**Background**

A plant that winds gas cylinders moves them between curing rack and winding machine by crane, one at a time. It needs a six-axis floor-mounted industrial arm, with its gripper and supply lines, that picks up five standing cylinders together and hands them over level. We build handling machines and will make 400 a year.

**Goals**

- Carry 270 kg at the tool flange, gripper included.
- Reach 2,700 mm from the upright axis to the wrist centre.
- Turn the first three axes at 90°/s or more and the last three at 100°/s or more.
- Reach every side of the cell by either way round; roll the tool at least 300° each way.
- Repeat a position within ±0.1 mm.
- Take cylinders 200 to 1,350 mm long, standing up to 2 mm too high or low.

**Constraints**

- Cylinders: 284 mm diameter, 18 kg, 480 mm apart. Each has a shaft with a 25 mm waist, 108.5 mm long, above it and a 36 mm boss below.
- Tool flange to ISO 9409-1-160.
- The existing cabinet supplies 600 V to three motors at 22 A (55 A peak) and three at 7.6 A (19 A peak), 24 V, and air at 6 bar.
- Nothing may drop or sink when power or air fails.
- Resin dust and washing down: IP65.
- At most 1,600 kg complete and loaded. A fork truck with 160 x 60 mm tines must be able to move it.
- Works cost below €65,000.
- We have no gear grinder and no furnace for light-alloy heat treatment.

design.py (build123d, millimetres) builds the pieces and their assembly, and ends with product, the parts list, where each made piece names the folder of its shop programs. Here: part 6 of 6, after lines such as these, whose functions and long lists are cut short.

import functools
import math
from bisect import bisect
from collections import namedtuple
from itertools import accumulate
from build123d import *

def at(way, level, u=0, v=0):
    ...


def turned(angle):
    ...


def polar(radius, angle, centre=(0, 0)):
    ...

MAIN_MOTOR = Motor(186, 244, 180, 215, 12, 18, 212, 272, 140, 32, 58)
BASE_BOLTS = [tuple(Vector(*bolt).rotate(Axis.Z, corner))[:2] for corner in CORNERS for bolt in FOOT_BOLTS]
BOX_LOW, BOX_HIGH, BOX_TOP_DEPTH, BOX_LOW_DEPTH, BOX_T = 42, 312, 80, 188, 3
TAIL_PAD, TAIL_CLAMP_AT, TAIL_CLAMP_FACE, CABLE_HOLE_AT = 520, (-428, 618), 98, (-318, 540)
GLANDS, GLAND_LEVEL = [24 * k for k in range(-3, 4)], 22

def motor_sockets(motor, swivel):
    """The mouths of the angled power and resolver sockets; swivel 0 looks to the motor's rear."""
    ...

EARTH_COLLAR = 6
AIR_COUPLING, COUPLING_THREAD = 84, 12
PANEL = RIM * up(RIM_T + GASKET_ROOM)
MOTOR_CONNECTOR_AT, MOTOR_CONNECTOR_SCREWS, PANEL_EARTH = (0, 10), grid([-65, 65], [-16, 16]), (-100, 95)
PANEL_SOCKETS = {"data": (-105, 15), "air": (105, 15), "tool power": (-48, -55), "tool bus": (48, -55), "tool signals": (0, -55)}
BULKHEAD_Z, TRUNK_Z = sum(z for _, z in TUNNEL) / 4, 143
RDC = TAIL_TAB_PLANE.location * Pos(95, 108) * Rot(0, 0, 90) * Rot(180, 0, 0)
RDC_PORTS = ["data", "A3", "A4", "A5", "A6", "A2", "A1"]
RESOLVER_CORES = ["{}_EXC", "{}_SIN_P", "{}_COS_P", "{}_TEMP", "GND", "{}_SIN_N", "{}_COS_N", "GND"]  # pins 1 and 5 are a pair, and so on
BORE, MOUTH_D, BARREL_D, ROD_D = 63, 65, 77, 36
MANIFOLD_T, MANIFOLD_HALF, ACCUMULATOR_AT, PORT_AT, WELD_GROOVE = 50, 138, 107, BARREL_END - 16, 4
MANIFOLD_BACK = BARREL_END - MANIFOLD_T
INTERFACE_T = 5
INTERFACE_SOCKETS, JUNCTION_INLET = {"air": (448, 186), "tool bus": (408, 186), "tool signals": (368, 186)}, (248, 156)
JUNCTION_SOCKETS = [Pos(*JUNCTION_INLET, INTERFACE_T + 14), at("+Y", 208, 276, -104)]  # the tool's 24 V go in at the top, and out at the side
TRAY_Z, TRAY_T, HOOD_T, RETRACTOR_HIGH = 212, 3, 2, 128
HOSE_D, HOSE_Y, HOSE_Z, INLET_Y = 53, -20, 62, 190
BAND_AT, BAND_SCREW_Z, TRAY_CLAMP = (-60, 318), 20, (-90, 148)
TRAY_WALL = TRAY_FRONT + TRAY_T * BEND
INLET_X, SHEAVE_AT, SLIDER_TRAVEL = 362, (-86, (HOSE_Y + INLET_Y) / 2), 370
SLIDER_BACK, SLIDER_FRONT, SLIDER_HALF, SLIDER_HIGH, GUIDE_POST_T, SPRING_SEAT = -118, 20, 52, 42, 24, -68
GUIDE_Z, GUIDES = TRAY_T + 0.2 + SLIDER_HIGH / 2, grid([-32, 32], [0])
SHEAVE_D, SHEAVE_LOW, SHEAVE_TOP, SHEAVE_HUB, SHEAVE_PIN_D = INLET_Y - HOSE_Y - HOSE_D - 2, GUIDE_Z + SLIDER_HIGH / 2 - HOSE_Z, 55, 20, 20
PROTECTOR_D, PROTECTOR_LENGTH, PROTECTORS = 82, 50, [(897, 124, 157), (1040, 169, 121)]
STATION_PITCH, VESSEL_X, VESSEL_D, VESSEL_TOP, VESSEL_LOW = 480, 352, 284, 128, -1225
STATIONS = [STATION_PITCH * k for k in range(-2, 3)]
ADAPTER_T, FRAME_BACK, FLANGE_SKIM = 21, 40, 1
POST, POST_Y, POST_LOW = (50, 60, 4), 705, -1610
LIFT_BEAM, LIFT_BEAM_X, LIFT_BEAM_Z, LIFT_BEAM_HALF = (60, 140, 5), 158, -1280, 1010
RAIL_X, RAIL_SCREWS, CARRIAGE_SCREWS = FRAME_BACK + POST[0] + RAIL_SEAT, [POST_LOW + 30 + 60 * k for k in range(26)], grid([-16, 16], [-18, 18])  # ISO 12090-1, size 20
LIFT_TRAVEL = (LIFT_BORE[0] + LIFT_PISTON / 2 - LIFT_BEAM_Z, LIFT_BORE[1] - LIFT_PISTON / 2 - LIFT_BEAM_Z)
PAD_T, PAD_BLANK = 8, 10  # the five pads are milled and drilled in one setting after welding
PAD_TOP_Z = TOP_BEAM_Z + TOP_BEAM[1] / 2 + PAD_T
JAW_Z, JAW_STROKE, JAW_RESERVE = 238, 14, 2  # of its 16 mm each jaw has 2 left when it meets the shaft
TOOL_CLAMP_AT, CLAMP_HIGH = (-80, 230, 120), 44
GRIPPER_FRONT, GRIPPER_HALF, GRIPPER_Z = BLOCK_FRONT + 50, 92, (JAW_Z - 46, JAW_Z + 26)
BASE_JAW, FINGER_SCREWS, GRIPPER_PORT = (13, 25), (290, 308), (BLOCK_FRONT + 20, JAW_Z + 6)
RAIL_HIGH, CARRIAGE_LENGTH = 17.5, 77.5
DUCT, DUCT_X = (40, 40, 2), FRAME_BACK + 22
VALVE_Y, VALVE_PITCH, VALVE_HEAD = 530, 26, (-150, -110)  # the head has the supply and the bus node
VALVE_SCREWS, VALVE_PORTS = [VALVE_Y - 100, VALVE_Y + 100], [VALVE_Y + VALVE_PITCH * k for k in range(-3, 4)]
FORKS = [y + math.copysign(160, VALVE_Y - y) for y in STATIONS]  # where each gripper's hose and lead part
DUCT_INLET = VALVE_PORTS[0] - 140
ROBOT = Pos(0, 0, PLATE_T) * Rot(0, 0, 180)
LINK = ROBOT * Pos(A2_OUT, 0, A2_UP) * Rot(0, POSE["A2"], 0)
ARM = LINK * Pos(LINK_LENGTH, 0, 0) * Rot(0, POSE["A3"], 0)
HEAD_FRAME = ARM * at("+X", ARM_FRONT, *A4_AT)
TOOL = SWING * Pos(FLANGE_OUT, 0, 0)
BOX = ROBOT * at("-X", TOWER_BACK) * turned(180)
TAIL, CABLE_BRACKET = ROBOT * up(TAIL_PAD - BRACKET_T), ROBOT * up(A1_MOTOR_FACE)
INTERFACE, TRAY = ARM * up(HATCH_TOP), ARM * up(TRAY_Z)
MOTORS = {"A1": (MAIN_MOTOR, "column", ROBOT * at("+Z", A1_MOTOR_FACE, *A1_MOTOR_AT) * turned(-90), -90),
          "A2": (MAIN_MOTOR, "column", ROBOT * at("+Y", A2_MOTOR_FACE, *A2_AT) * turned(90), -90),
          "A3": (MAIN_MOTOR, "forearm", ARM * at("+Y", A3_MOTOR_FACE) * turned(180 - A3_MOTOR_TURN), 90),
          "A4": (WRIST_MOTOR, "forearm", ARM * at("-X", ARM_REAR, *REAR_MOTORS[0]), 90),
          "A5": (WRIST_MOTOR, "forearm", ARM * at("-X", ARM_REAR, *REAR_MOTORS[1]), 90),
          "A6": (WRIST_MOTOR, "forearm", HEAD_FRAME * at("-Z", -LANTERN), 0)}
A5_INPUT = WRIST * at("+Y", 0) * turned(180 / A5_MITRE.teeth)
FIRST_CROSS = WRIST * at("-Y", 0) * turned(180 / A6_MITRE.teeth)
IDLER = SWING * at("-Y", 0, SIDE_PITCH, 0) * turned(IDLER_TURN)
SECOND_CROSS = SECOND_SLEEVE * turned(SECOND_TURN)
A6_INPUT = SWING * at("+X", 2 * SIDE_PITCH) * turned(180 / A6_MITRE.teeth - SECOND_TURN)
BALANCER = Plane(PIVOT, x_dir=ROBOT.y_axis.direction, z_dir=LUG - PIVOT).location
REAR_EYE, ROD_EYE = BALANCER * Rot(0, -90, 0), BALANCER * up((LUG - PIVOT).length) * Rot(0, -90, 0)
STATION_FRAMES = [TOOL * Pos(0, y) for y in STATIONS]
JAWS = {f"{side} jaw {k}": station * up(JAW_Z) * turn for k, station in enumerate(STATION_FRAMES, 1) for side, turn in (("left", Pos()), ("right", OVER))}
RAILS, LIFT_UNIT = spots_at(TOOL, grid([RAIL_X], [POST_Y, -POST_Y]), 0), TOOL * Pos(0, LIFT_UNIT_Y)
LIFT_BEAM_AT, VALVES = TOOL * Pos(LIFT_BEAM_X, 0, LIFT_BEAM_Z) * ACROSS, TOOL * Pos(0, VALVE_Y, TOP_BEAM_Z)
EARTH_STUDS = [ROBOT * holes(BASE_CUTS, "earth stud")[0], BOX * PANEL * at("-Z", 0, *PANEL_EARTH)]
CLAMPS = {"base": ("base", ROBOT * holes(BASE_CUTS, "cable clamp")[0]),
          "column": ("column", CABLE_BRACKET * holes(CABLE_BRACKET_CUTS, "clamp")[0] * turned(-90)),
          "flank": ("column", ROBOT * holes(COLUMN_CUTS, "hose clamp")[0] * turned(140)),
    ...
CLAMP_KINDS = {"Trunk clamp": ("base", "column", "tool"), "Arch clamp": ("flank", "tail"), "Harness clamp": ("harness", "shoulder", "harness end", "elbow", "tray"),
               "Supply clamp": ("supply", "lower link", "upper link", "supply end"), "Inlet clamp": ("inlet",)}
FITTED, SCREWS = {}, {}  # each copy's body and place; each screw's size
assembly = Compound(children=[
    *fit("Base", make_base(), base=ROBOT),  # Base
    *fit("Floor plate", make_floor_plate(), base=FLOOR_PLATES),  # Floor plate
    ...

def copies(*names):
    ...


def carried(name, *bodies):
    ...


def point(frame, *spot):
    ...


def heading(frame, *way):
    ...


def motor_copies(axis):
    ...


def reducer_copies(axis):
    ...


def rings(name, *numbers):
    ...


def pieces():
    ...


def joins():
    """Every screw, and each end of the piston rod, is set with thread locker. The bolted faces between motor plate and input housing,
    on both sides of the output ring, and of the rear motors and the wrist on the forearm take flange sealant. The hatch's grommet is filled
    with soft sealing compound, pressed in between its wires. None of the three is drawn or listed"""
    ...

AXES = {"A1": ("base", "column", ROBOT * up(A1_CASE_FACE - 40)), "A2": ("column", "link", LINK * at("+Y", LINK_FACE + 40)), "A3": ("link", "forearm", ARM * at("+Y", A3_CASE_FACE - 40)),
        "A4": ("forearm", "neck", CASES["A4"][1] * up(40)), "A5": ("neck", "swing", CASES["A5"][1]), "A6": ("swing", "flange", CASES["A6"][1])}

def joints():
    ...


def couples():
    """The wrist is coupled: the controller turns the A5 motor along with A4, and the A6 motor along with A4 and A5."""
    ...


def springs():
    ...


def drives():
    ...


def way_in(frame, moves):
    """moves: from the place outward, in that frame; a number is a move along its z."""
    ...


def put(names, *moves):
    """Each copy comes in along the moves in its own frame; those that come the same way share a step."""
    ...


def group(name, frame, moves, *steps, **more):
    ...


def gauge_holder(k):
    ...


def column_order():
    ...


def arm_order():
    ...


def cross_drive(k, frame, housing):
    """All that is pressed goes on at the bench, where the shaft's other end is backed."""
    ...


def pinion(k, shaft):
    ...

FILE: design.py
def wrist_order():
    """The rear wall slides on by hand, after the mitre gears' mates are in, and comes off again as often as the A6 shaft's shims are changed.
    The twelve long bolts that hold the wrist on the forearm ride in the A4 reducer's case, as the neck overhangs them."""
    return [
        *group("wrist", HEAD_FRAME, [1000], put("Neck", 10), put("Neck dowel", 20),
               group("hollow shaft", HEAD_FRAME, [-220], put("A5 tube", 10), put(rings("Tube front"), 40), put("Bearing cartridge", -400), put("Needle bearing", 20),
                     put("A5 mitre shim-1", -30), put("A5 mitre gear-1", -30), group("inner shaft", HEAD_FRAME, [450], put("A6 shaft", 10), put("A6 mitre gear-3", -20))),
               put("Output ring", -280), put("Neck bolt", 90),
               group("A4 reducer", HEAD_FRAME, [-220], put(reducer_copies("A4") + ["A4 reducer input"], 10), put("A4 case bolt")), put("A4 carrier bolt", 120),
               put("A4 case O-ring", -130), put("Input housing", -130), put("A4 wheel", -100), pinion(1, "A4 pinion shaft"),
               put("A5 wheel", -80), put(rings("Tube rear"), -50), pinion(2, "A5 pinion shaft"), put("Housing dowel", 20),  # the tube is backed through the open A5 seat
               put("A5 case O-ring", 50),
               group("A5 reducer", A5_INPUT, [90], put(reducer_copies("A5") + ["A5 reducer input"], 10), put("A5 mitre shim-2", -30), put("A5 mitre gear-2", -30)),
               put("A5 case bolt", 50), put("Swing housing", (300, 0, 0)), cross_drive(1, FIRST_CROSS, "Trunnion"), put("Support seal", 60), put(rings("Support"), 60),
               put("Thrust shim-1", -50), group("rear wall", HEAD_FRAME, [-100], put("Motor plate", 10), put("Pinion seal", 30), put(rings("Thrust"), 20)),
               put("Housing screw", 110), put("Thrust shim-2", -80), put("Thrust circlip", 80), put("A6 shaft seal", -80),
               put("Pinion key", (4, 0, 0), -60), put("A6 coupling", -70), put(motor_copies("A6"), 60), put("A6 motor screw", 250),
               put("Coupling-2, Coupling-4", 290), put("Coupling screw-2, Coupling screw-4", 10), put("Shaft cushion-2, Shaft cushion-4", 30), put("Connecting shaft", -290),
               cross_drive(2, SECOND_CROSS, "Cross sleeve"), put("Sleeve screw", 50), put("Side gear, Idler pin", 50), put("Side gear washer", 20), put("Side gear screw"),
               group("idler", IDLER, [40], put("Idler gear", 10), put(rings("Idler", 1), -20), put(rings("Idler", 2), 20)), put("Idler pin washer", 20), put("Idler pin screw", 50),
               put("Cheek dowel", 40), put("Swing cheek", 30), put("A5 carrier bolt, Cheek bolt", 50), put("Cover gasket", 10), put("Side cover", 20), put("Cover screw"),
               put("A6 case O-ring", 50),
               group("A6 reducer", A6_INPUT, [80], put(reducer_copies("A6") + ["A6 reducer input"], 10), put("A6 mitre shim-3", -30), put("A6 mitre gear-4", -30)),
               put("A6 case bolt", 60), put("Tool flange", 20), put("A6 carrier bolt", 50), put(carried("Oil plug", "forearm", "neck", "swing") + ["Gauge cartridge-2"], 30), gauge_holder(4)),
        *gauge_holder(3),
        *(step for axis, k in (("A4", 1), ("A5", 3)) for step in group(f"{axis} motor with coupling", MOTORS[axis][2], [80], put(motor_copies(axis), 10),
                                                                       put(f"Coupling-{k}", 40), put(f"Coupling screw-{k}", 10), put(f"Shaft cushion-{k}", 30))),
        *put("A4 motor screw, A5 motor screw", 250)]


def hose_package_order():
    return [
        *put("Hatch gasket", 20),
        *group("interface", ARM, [220], put("Interface plate", 10), put("Grommet, Interface socket, Harness clamp-3, Supply clamp-4", 40), put("Junction box", -40),
               put("Junction screw"), put("Lock nut-5, Lock nut-6", 10)),
        *put("Interface screw"), *put("Retractor spacer", 20),
        *group("retractor", ARM, [60], put("Retractor tray", 10), put("Tray nut", 15), put("Hose bush", 30), put("Bush screw", 30),
               put("Inlet clamp, Harness clamp-5, Guide post, Slider stop", 150), put("Wear strip", (0, 10, 0), 150),
               put("Clamp nut, Guide screw-3, Guide screw-4, Strip screw", 25)),
        *put("Retractor screw", 150), {"put": copies("Protector ring"), **way_in(ARM, [60])},
        *group("slider", TRAY, [140], put("Hose slider", 10), put("Sheave pin", -100), put("Hose sheave", 70), put("Sheave washer", 10), put("Sheave screw"),
               put("Retractor spring", 100)),
        *put("Guide rod", -660), *put("Guide screw-1, Guide screw-2"), *put("Hand hole gasket", 10), *put("Hand hole cover", 20), *put("Hand cover screw"), *put("Loop guard", -40),
        *put("Guard screw", 40, (0, -300, 0)), *put("Air coupling", -20)]


def floor_order():
    """The robot is built and wired on a stand, and then set on its floor plates."""
    bolts = [step for k, bolt in enumerate(BASE_BOLTS, 1) for step in put(f"Foot washer-{k}", 20, (*bolt, 0)) + put(f"Foot bolt-{k}", 70, (*bolt, 0))]
    return [*put("Glide sheet", -40), *put("Cable pan", -40), *put("Pan screw"), *put("Locating pin", -30), *put("Floor plate", -40), *bolts, *put("Anchor", 40, (600, 0, 0))]


def gripper_order():
    frame = [put("Top beam", 10), put("Beam cap, Station pad", 20), put("Hose duct", (0, 50, 0)), put("Post", -20), put("Rail pad", (20, 0, 0)), put("Cross beam", (60, 0, 0)), put("Flange plate", -20),
             put("Idler axle", 70), put("Valve nut", 15), put("Idler pulley", -60), put("Idler washer", 10), put("Idler screw")]
    covered = [f"Rail screw-{k}" for k, z in enumerate(RAIL_SCREWS * 2, 1) if abs(z - LIFT_BEAM_Z) < CARRIAGE_LENGTH / 2]  # by the carriages
    return [
        *put("Tool dowel", 20), *put("Tool adapter", 30),
        *group("gripper", TOOL, [(120, 0, 0)], *frame, put("Axle bush", 20), put("Pulley", (80, 0, 0)), put("Level axle", 1500), put("Pulley screw", 20),
               [{"put": copies("Level belt"), "in_place": "threaded"}], put("Belt clamp", (0, -40, 0)), put("Rail, Rail carriage", (40, 0, 0)),
               put([screw for screw in copies("Rail screw") if screw not in covered], 30),
               [{**step, "aside": dict.fromkeys(copies("Rail carriage"), heading(TOOL, 0, 0, -CARRIAGE_LENGTH))} for step in put(covered, 30)],
               put("Lift unit, Lift carriage", (0, 300, 0)), put("Lift unit screw", 100),
               group("lifting beam", TOOL, [(40, 0, 0)], put("Lift beam", 10), put("Support arm", (20, 0, 0)),
                     put("Support screw", 80), put("Pad spring", 30), put("Support pad", 50), put("Pad circlip", 20)),
               put("Lift beam screw", 80), put("Station block", 50), put("Block screw"), put("Gripper body, Gripper slide", (20, 0, 0)), put("Gripper screw", 130),
               put("Valve terminal", (-30, 0, 0)), put("Valve screw", 70), put("Hose bracket", 20), put("Hose bracket screw"), put("Trunk clamp-3", 20), put("Lock nut-7", 10)),
        *put("Tool screw", 140), *put("Pressure vessel", 40, (300, 0, 0)),
        *(step for k, place in enumerate(JAWS.values(), 1) for step in group(f"finger {k}", place, [(0, 40, 0)], put(f"Finger-{k}", 10), put(f"Jaw-{k}", (0, -10, 0)), put(f"Jaw screw-{k}", 45))),
        *put("Finger screw", 40)]


def closing_order():
    return [*put("Retractor hood", 140), *put("Retractor band", 140), *put("Hood screw"), *put("Resolver gasket", 10), *put("Resolver lid", 10), *put("Resolver lid screw"),
            *put("Panel gasket", 10), *group("panel", BOX, [220], put("Connector panel", 10), put("Panel nut", 15), put("Motor connector, Panel socket, Earth stud-2", 40),
                   put("Earth nut", 20), put("Connector screw")),
            *put("Panel screw")]


# ---------------------------------------------------------------- wiring
# The cabinet is left out: all lines end at the base's connector panel.
# Rails, all from the cabinet: 600 V from six inverters (A1 to A3 22 A each, 55 A at peak; A4 to A6 7.6 A, 19 A at peak);
#   24 V for the brakes (2.1 A and 1.1 A); 24 V 0.3 A for the resolver board; 24 V 2 A and air at 6 bar for the gripper.
# Each motor's winding and brake: its inverter and brake output, by six single wires from the motor connector to its M23 plug.
# Each resolver and winding sensor: four twisted pairs from its M17 plug to the resolver board, which answers on the data cable.
#   Each screen is clamped all round in its plug's shell and in its gland.
# Valves: the tool bus cable, and the tool power cable by way of the junction box. A spring closes each gripper, so that it holds
#   without air, and one hose opens it; the lift has a hose for each way, and a third that lifts its brake.
# Switches: one on each gripper (jaws on a shaft, neither open nor shut empty) and the lift's position sensor, each on a lead to the valve terminal,
#   which has the pressure switches. The tool signal cable lets the robot move a load only while all five grip and the lift is braked.
# Earth: a wire of its own from the motor connector to each motor, to the base and to the panel.
# The inverters limit the motors' currents, the cabinet fuses each 24 V rail at 3 A, and the board has its own fuse and diode.
# The stop button, on the cabinet, cuts the inverters and the brake supply on two channels; the brakes close without power.
TOOL_LINES = {"air": ("fitting", {"kind": "PU hose 10x7", "d": 10, "colour": "blue"}),
              "tool power": ("M12 4", {"kind": "4x0.5 robot cable", "d": 6.5, "colour": "grey", "amps": 2}),
              "tool bus": ("M12 4", {"kind": "4x0.25 screened robot cable", "d": 6.5, "colour": "violet", "amps": 0.1}),
              "tool signals": ("M12 4", {"kind": "4x0.25 robot cable", "d": 5, "colour": "black", "amps": 0.1})}
# From the forearm on the lines lie partly in the open, and have heavy jackets
HEAVY_LINES = {"air": {"kind": "PU hose 16x11", "d": 16}, "tool power": {"kind": "4x0.75 robot cable", "d": 11}, "tool bus": {"d": 8}, "tool signals": {"kind": "4x0.5 robot cable", "d": 10}}
ARCH, TRUNK, THIN, THICK = "conduit 50", "conduit 40", "conduit 29", "conduit 32"


def end_on(copy, by, mouth, **more):
    return {"on": copy, "by": by, "at": point(mouth), "out": heading(mouth), "row": heading(mouth, 0, 1, 0), **more}


def motor_end(axis, k):
    motor, _, place, swivel = MOTORS[axis]
    return end_on(f"{axis} motor-1", ("M23 6", "M17 8")[k], place * motor_sockets(motor, swivel)[k], keyed="labelled",
                  **({"fitted_in_place": True} if axis == "A6" else {}))  # the A6 motor is plugged through the hand hole


def board_end(port):
    return {"board": "Resolver board-1", "ref": f"J{RDC_PORTS.index(port) + 1}", "fitted_in_place": True, "keyed": "in line with its gland"}


def gland_hold(port):
    copy = f"Cable gland-{RDC_PORTS.index(port) + 1}"
    return {"by": copy, "at": point(FITTED[copy][1], 0, 0, 12), "along": heading(FITTED[copy][1])}


def clamp_holds(*names):
    return {name: {"by": f"{kind}-{k}", "at": point(CLAMPS[name][1], 0, 0, HOSE_Z - TRAY_T if name == "inlet" else CLAMP_HIGH), "along": heading(CLAMPS[name][1], 1, 0, 0)}
            for kind, clamps in CLAMP_KINDS.items() for k, name in enumerate(clamps, 1) if name in names}


def breakout(frame, spot, way):
    return {"at": point(frame, *spot), "along": heading(frame, *way)}


def run(start, end, length, frame=ROBOT, *spots, **more):
    return {"via": [start, length, *(point(frame, *spot) for spot in spots), end], **more}


def resolver_cable(axis):
    colours = ("yellow", "red", "grey", "white", "green", "blue", "pink", "brown")
    return {"kind": "8x0.25 screened robot cable, twisted pairs", "d": 6.8, "from": f"{axis} port", "to": f"{axis} resolver",
            "cores": [[net.format(axis), str(pin), str(pin), colour, 0.05] for pin, (net, colour) in enumerate(zip(RESOLVER_CORES, colours), 1)]}


def motor_wires(axis):
    size, coat, amps, brake = (4, "PTFE flex", 22, 2.1) if MOTORS[axis][0] is MAIN_MOTOR else (1.5, "flex", 7.6, 1.1)
    u, v, w = ((phase, f"{size} mm2 black {coat} 600 V", amps) for phase in "UVW")
    # M23 power insert, 5 + PE: the third contact is the leading earth, on the shell
    cores = [u, v, ("PE", f"{size} mm2 green-yellow flex 600 V", 0), ("BRAKE+", "0.75 mm2 red PTFE flex 600 V", brake), ("BRAKE-", "0.75 mm2 blue PTFE flex 600 V", brake), w]
    return [[net if net == "PE" else f"{axis}_{net}", f"{axis} module.{pin}", f"{axis} power.{pin}", wire, load] for pin, (net, wire, load) in enumerate(cores, 1)]


def robot_harness():
    panel, ports, sleeved = BOX * PANEL, RDC_PORTS[:5], dict(cover="braid")
    inlets = {**{f"{axis} module": end_on("Motor connector-1", "ferrule", panel * at("-Z", BOX_T - 12, 18 * k - 45, MOTOR_CONNECTOR_AT[1]), pitch=6) for k, axis in enumerate(AXES)},
              **{f"{line} inlet": end_on(f"Panel socket-{k}", "fitting" if line == "air" else "M12 4", panel * at("-Z", -22, *spot), keyed="coded")
                 for k, (line, spot) in enumerate(PANEL_SOCKETS.items(), 1)}}
    outlets = {f"{line} outlet": end_on(f"Interface socket-{k}", TOOL_LINES[line][0], INTERFACE * Pos(*spot, INTERFACE_T + 22) * turned(90), keyed="coded",
                                        **({} if line == "air" else {"exit": heading(ARM, 0, -1, 0)})) for k, (line, spot) in enumerate(INTERFACE_SOCKETS.items(), 1)}
    outlets["tool power outlet"] = end_on("Junction box-1", "M12 4", INTERFACE * JUNCTION_SOCKETS[0], keyed="coded", exit=heading(ARM, 1, 0, 0))
    return {
        "name": "Robot", "after": "Guide screw-1",
        "ends": {**inlets, **outlets, **{f"{axis} power": motor_end(axis, 0) for axis in AXES}, **{f"{axis} resolver": motor_end(axis, 1) for axis in ports[1:]},
                 **{f"{port} port": board_end(port) for port in ports}},
        "holds": {**clamp_holds(*CLAMPS.keys() - {"inlet", "tool"}), **{f"{port} gland": gland_hold(port) for port in ports},
                  "box": breakout(ROBOT, (-345, 0, TRUNK_Z), (1, 0, 0)), "head": breakout(ROBOT, (0, -21, 655), (0, 0, 1)), "fan": breakout(ROBOT, (-590, -165, 470), (0, -1, 0)),
                  "deck": breakout(ARM, (345, -95, 157), (0, 1, 0)), "rear": breakout(ARM, (-145, TRAY_CLAMP[1], 168), (-1, 0, 0)), "split": breakout(ARM, (440, -70, 157), (0, 1, 0))},
        "runs": [*(run(name, "box", 205 if name == "air inlet" else 188) for name in inlets), run("box", "base", 78, cover=TRUNK),
                 # Across A1 the bundle lies in a wear-proof braid, in a loop round the axis that winds and unwinds: 185 degrees on 1.4 m. It touches acetal only
                 run("base", "column", 1400, ROBOT, (-170, 45, 120), (-70, 140, 85), (70, 145, 65), (165, 40, 60), (150, -85, 70), (55, -105, 95), (0, -35, 160), (0, 0, 270), (0, -10, 430),
                     **sleeved),
                 run("column", "head", 57, cover=TRUNK),
                 run("head", "A1 power", 150, ROBOT, (-15, -70, 705), **sleeved), run("head", "A2 power", 405, ROBOT, (35, 0, 695), (90, 70, 660), (190, 160, 585), **sleeved),
                 run("head", "flank", 605, ROBOT, (-12, 12, 745), (-90, 85, 775), (-195, 135, 750), (-310, 145, 700), cover=ARCH),
                 run("flank", "tail", 380, ROBOT, (-525, 125, 540), (-592, 15, 478), cover=ARCH), run("tail", "fan", 57, cover=ARCH),
                 *(run("fan", f"{port} gland", 395 + x, TAIL * RDC, (x / 2 - 95, 260 + x / 3, 60), (x, 190, GLAND_LEVEL)) for port, x in zip(ports, GLANDS)),
                 *(run(f"{port} gland", f"{port} port", 65) for port in ports),
                 run("fan", "harness", 260, ROBOT, (-590, -300, 470), cover=THIN),
                 run("harness", "shoulder", 1310, ROBOT, (-150, -375, 420), (170, -390, 390), (310, -350, 510), cover=THIN),
                 run("shoulder", "elbow", 1160, LINK, (150, -275, -50), (600, -265, 0), (1000, -265, 0), cover=THIN),
                 run("elbow", "harness end", 830, ARM, (-15, -330, 70), (90, -430, 125), (260, -400, 155), (340, -270, 157), cover=THIN), run("harness end", "deck", 57, cover=THIN),
                 *(run("deck", f"A6 {plug}", length, ARM, (346, -15, 150), (x, 2, 105), (352, 50, 45), (372, 68, -15), **sleeved)
                   for plug, length, x in (("power", 350, 352), ("resolver", 375, 340))),
                 run("deck", "tray", 615, ARM, (300, 70, 165), (170, TRAY_CLAMP[1], 168), cover=THIN), run("tray", "rear", 57, cover=THIN),
                 run("rear", "A3 power", 470, ARM, (-215, 170, 100), (-215, 230, -70), (-160, 275, -110), **sleeved),
                 run("rear", "A3 resolver", 535, ARM, (-230, 180, 100), (-235, 250, -70), (-165, 305, -120)),
                 run("rear", "A4 power", 290, ARM, (-330, 90, 180), **sleeved), run("rear", "A4 resolver", 335, ARM, (-350, 90, 190)),
                 run("rear", "A5 power", 365, ARM, (-280, 125, 110), (-375, 95, 10), **sleeved), run("rear", "A5 resolver", 410, ARM, (-300, 135, 120), (-405, 105, 15)),
                 run("fan", "supply", 360, ROBOT, (-620, -340, 470), cover=THICK),
                 run("supply", "lower link", 1450, ROBOT, (-100, -455, 420), (220, -455, 500), (250, -420, 730), cover=THICK), run("lower link", "upper link", 436, cover=THICK),
                 run("upper link", "supply end", 1500, LINK, (1100, -450, 70), (1330, -500, -60), (1310, -450, -360), (1200, -280, -465), cover=THICK),
                 run("supply end", "split", 80, cover=THICK), run("split", "air outlet", 310, ARM, (448, 130, 200)), run("split", "tool bus outlet", 275),
                 run("split", "tool signals outlet", 280), run("split", "tool power outlet", 325, ARM, (400, 50, 150), (335, 135, 150))],
        "wires": [wire for axis in AXES for wire in motor_wires(axis)],
        "cables": [*map(resolver_cable, ports[1:]), *({**cable, "from": f"{line} inlet", "to": f"{line} outlet"} for line, (_, cable) in TOOL_LINES.items()),
                   {"kind": "4x0.25 screened robot cable", "d": 6.5, "from": "data inlet", "to": "data port",
                    "cores": [["+24V", "1", "1", "brown", 0.3], ["GND", "3", "2", "blue", 0.3], ["BUS_A", "2", "3", "white", 0.05], ["BUS_B", "4", "4", "black", 0.05]]}]}


def resolver_lead(axis):
    """From a motor in the column, out through the hole in its right wall, to the resolver box."""
    length, side, *inside = {"A1": (665, 1, (-40, -115, 710), (-70, -128, 640), (-200, -125, 570)),
                             "A2": (1110, -1, (180, 175, 570), (40, 140, 560), (-230, 125, 560), (-310, 20, 545))}[axis]
    x, z = CABLE_HOLE_AT
    return {"name": f"{axis} resolver", "after": "Guide screw-1", "ends": {f"{axis} resolver": motor_end(axis, 1), f"{axis} port": board_end(axis)}, "holds": {"gland": gland_hold(axis)},
            "runs": [run(f"{axis} resolver", "gland", length, ROBOT, *inside, (x + 10 * side, -155, z), (-355 + 10 * side, -195, 480), (-345 + 10 * side, -175, 405)),
                     run("gland", f"{axis} port", 65)],
            "cables": [resolver_cable(axis)]}


def earth_wires():
    """From the two earth terminals of the motor connector to the studs on the base and on the panel."""
    down = [heading(ROBOT, 0, 0, -1), heading(BOX * PANEL, 0, -1, 0)]
    return [{"name": f"Earth {k}", "after": f"Earth {last}",
             "ends": {"connector": end_on("Motor connector-1", "ferrule", BOX * PANEL * at("-Z", BOX_T - 12, x, MOTOR_CONNECTOR_AT[1] + 16)),
                      "stud": {"on": f"Earth stud-{k}", "by": "ring M8", "at": point(stud, 0, 0, EARTH_COLLAR), "out": way, "row": heading(stud)}},
             "runs": [run("connector", "stud", length)], "wires": [["PE", "connector.1", "stud.1", "4 mm2 green-yellow flex 600 V"]]}
            for k, (stud, way, x, length, last) in enumerate(zip(EARTH_STUDS, down, (53, -53), (230, 105), ("stud-1", "nut-1")), 1)]


def tool_harness():
    """The hose lies round the sheave, and runs taut from the retractor to its clamp beside the wrist. The 740 mm that it can draw let it
    wind once round the wrist either way: A4 or A6 may go to its limit, and the controller keeps their sum within 350 degrees"""
    loops = {"air": (625, (444, 190, -35), (446, 204, -82), (478, 225, -100), (520, 225, -62), (548, 210, 14), (556, 205, 92), (538, 200, 171), (490, 195, 240)),
             "tool power": (560, (312, 238, -35), (367, 235, -65), (444, 230, -36), (497, 225, 39), (509, 220, 130), (481, 210, 210)),
             "tool bus": (530, (392, 200, -10), (410, 214, -45), (455, 212, -20), (495, 205, 45), (503, 202, 130), (475, 196, 215)),
             "tool signals": (575, (350, 182, -5), (372, 176, -50), (436, 172, -48), (506, 176, 20), (528, 180, 125), (488, 186, 230))}
    inlets = {"air": (12, 16, 208), "tool power": (12, -16, 162), "tool bus": (-20, 16, 148), "tool signals": (-20, -16, 146)}
    u_turn = [(*polar(SHEAVE_D / 2 + HOSE_D / 2 + 3, angle, SHEAVE_AT), TRAY_Z + GUIDE_Z + (SLIDER_HIGH + HOSE_D) / 2 + 1) for angle in range(90, 271, 20)]
    return {
        "name": "Tool", "after": "Tool screw-1",
        "ends": {**{f"{line} start": end_on(f"Interface socket-{k}", TOOL_LINES[line][0], INTERFACE * at("-Z", -22, *spot), keyed="coded")
                    for k, (line, spot) in enumerate(INTERFACE_SOCKETS.items(), 1) if line != "air"},
                 "air start": end_on("Air coupling-1", "fitting", FITTED["Air coupling-1"][1] * at("-Z", -AIR_COUPLING)),
                 "tool power start": end_on("Junction box-1", "M12 4", INTERFACE * JUNCTION_SOCKETS[1], keyed="coded", exit=heading(ARM, 0.6, 0, -0.8)),
                 **{f"{line} end": end_on("Valve terminal-1", TOOL_LINES[line][0], VALVES * at("-Y", VALVE_HEAD[0], x, z), keyed="coded") for line, (x, z, _) in inlets.items()}},
        "holds": {**clamp_holds("inlet", "tool"), "mouth": breakout(TRAY, (INLET_X + 40, INLET_Y, HOSE_Z), (-1, 0, 0)), "cuff": breakout(CLAMPS["tool"][1], (28, 0, CLAMP_HIGH), (1, 0, 0))},
        "runs": [*(run(f"{line} start", "mouth", length, ARM, *loop) for line, (length, *loop) in loops.items()), run("mouth", "inlet", 41, cover=TRUNK),
                 run("inlet", "tool", 2368, ARM, *u_turn, (TRAY_WALL, HOSE_Y, TRAY_Z + HOSE_Z), (600, 25, 235), *PROTECTORS, (1200, 207, 75), cover=TRUNK),
                 run("tool", "cuff", 29, cover=TRUNK), *(run("cuff", f"{line} end", length) for line, (*_, length) in inlets.items())],
        "cables": [{**cable, **HEAVY_LINES[line], "from": f"{line} start", "to": f"{line} end"} for line, (_, cable) in TOOL_LINES.items()]}


AIR_HOSE, SENSOR_LEAD = {"kind": "PU hose 4x2.5", "d": 4, "colour": "black"}, {"kind": "4x0.14 sensor cable", "d": 3, "colour": "grey", "amps": 0.02}


def valve_end(k, x, by="fitting", way="+Z", **more):
    return end_on("Valve terminal-1", by, VALVES * at(way, 30 if way == "+Z" else -30, x, VALVE_PORTS[k] - VALVE_Y), **more)


def gripper_harness(name, stations, holds, trunk, leads):
    """A hose and a switch lead to each of these grippers; leads: their lengths from the valves to where they gather."""
    ends, runs, cables = {}, list(trunk), []
    for k, (hose, lead) in zip(stations, leads):
        side, n = math.copysign(1, VALVE_Y - STATIONS[k]), k + 1
        way, body = "+Y" if side > 0 else "-Y", f"Gripper body-{n}"
        ends |= {f"valve {n}": valve_end(k, -8), f"input {n}": valve_end(k, 16, "M8 4", keyed="beside its valve"),
                 f"port {n}": end_on(body, "fitting", STATION_FRAMES[k] * at(way, side * (GRIPPER_HALF + 4), *GRIPPER_PORT)),
                 f"switch {n}": end_on(body, "M8 4", STATION_FRAMES[k] * at(way, side * GRIPPER_HALF, GRIPPER_PORT[0], GRIPPER_Z[0] + 18))}
        holds[f"fork {n}"] = breakout(TOOL, (180, FORKS[k], 232), (1, 0, 0))
        runs += [run(f"valve {n}", "valves", hose), run(f"input {n}", "valves", lead), run(f"fork {n}", f"port {n}", 102), run(f"fork {n}", f"switch {n}", 85)]
        cables += [{**AIR_HOSE, "from": f"valve {n}", "to": f"port {n}"}, {**SENSOR_LEAD, "from": f"input {n}", "to": f"switch {n}"}]
    return {"name": name, "ends": ends, "holds": holds, "runs": runs, "cables": cables}

def gripper_hoses():
    """The lines of the three right grippers go through the duct; the two left ones and the lift lie beside the valves."""
    top, ducted = PAD_TOP_Z - PAD_T + DUCT[1], {"in": "Hose duct-1"}
    lane = top - 26

    def way_out(k):
        return (DUCT_X, FORKS[k], top), (DUCT_X + 35, FORKS[k] - 10, top + 35)

    right = {"valves": breakout(TOOL, (15, VALVE_PORTS[0] - 45, top + 25), (0.3, -1, 0)), **{f"branch {k + 1}": breakout(TOOL, (DUCT_X, FORKS[k] + 50, lane), (0, -1, 0)) for k in (1, 2)}}
    right_trunk = [run("valves", "branch 3", 230, TOOL, (DUCT_X - 8, DUCT_INLET + 25, top + 20), (DUCT_X, DUCT_INLET, top), (DUCT_X, DUCT_INLET - 35, lane), **ducted),
                   run("branch 3", "branch 2", STATION_PITCH + 2, **ducted), run("branch 2", "fork 1", 690, TOOL, (DUCT_X, FORKS[0] + 40, lane), *way_out(0), **ducted),
                   *(run(f"branch {k + 1}", f"fork {k + 1}", 208, TOOL, *way_out(k)) for k in (1, 2))]
    left = {"valves": breakout(TOOL, (25, VALVE_PORTS[4] + 45, top + 25), (1, 1, 0))}
    ports = {"up": (5, -12, -10, 42, 120, 120), "down": (5, 2, 10, 42, 125, 145), "brake": (6, -12, 0, 18, 92, 135)}  # valve and its x; y and z on the cap; lengths
    lift = {"name": "Lift",
            "ends": {**{f"{line} valve": valve_end(k, x, way="-Z") for line, (k, x, *_) in ports.items()}, "input": valve_end(6, 16, "M8 4", "-Z", keyed="beside its valve"),
                     **{f"{line} port": end_on("Lift unit-1", "fitting", LIFT_UNIT * at("-X", FRAME_BACK - 8, y, z)) for line, (_, _, y, z, *_) in ports.items()},
                     "sensor": end_on("Lift unit-1", "lead", LIFT_UNIT * at("-X", FRAME_BACK - 8, -26, 22))},
            "holds": {"tie": breakout(TOOL, (-12, POST_Y - 35, 48), (0, 1, 0))},
            "runs": [*(run(f"{line} valve", "tie", first) for line, (*_, first, _) in ports.items()), *(run("tie", f"{line} port", second) for line, (*_, second) in ports.items()),
                     run("input", "tie", 85), run("tie", "sensor", 110)],
            "cables": [*({**AIR_HOSE, "kind": "PU hose 6x4", "d": 6, "from": f"{line} valve", "to": f"{line} port"} for line in ports), {**SENSOR_LEAD, "from": "input", "to": "sensor"}]}
    return [gripper_harness("Right grippers", (0, 1, 2), right, right_trunk, [(100, 70), (115, 100), (145, 125)]),
            gripper_harness("Left grippers", (3, 4), left, [run("valves", "fork 4", 170), run("valves", "fork 5", 265)], [(120, 95), (105, 70)]), lift]


if __name__ == "__main__":
    product = {
        "name": "Six-axis heavy-payload arm with five-station gripper",
        "yearly": 400,
        "pieces": pieces(),
        "bodies": {body: [copy for copy, seat in FITTED.items() if seat[0] == body] for body, _ in FITTED.values()},
        "joins": joins(),
        "joints": joints(),
        "loops": [{"between": ["piston", "link"], "at": point(ROD_EYE), "axis": heading(ROD_EYE)}],
        "couples": couples(),
        "stops": [*({"joint": "lift", "at": end, "between": ["Lift carriage-1", "Lift unit-1"]} for end in LIFT_TRAVEL),
                  *({"joint": "slider", "at": end, "between": ["Hose slider-1", stop]} for end, stop in ((0, "Guide post-1"), (SLIDER_TRAVEL, "Slider stop-1")))],
        # The dowel holes go right through the first piece of each pair: the two are bolted up, reamed as one, and kept together
        "tolerances": {"together": [["Output ring", "Neck"], ["Input housing", "Motor plate"], ["Swing cheek", "Swing housing"]]},
        "springs": springs(),
        "drives": drives(),
        # The 270 kg are all that the flange may carry: the gripper and its cylinders are part of them, not more
        "tools": [{"on": "Tool flange-1", "at": point(TOOL), "payload_kg": 270}],
        "order": column_order() + arm_order() + wrist_order() + hose_package_order() + floor_order() + gripper_order() + closing_order(),
        "harnesses": [robot_harness(), *map(resolver_lead, ("A1", "A2")), *earth_wires(), tool_harness(), *gripper_hoses()],
        "show": [{"move": {"A2": 35, "A3": -35, "A5": -8.5}, "seconds": 1},
                 {"move": {"A1": 120, "A4": -45, "A5": 0, "A6": 132}, "seconds": 1.6},
                 {"move": {"A2": 58, "A3": -62, "A4": 0, "A5": -4.5, "A6": 90}, "seconds": 0.9},
                 {"move": {"lift": -100, **{f"left jaw {k}": JAW_STROKE for k in range(1, 6)}}, "seconds": 0.7},
                 {"move": {"lift": 0, **{f"left jaw {k}": 0 for k in range(1, 6)}}, "seconds": 0.7},
                 {"move": dict.fromkeys(AXES, 0), "seconds": 1.8}],
        "stands": False,
        "mounted": copies("Floor plate", "Anchor"),
        # 1130 kg of robot, and an estimated 310 kg of floor plates, hose package, gripper and cylinders
        "spec": {"grams": 1440000, "mates": [["Tool flange-1", "PCD 160"]],
                 "loads": [{"on": "Tool flange-1", "newtons": 2650, "way": [0, 0, -1], "at": point(TOOL)}, {"in": "Barrel-1", "bar": 300}],  # where the rupture disc opens
                 "flows": [{"of": "oil", "bar": 180, "bore": 8, "in": point(BALANCER, 0, (BORE + ROD_D) / 4, PORT_AT - 20),
                            "out": point(BALANCER, 0, ACCUMULATOR_AT, MANIFOLD_BACK)}]},
    }
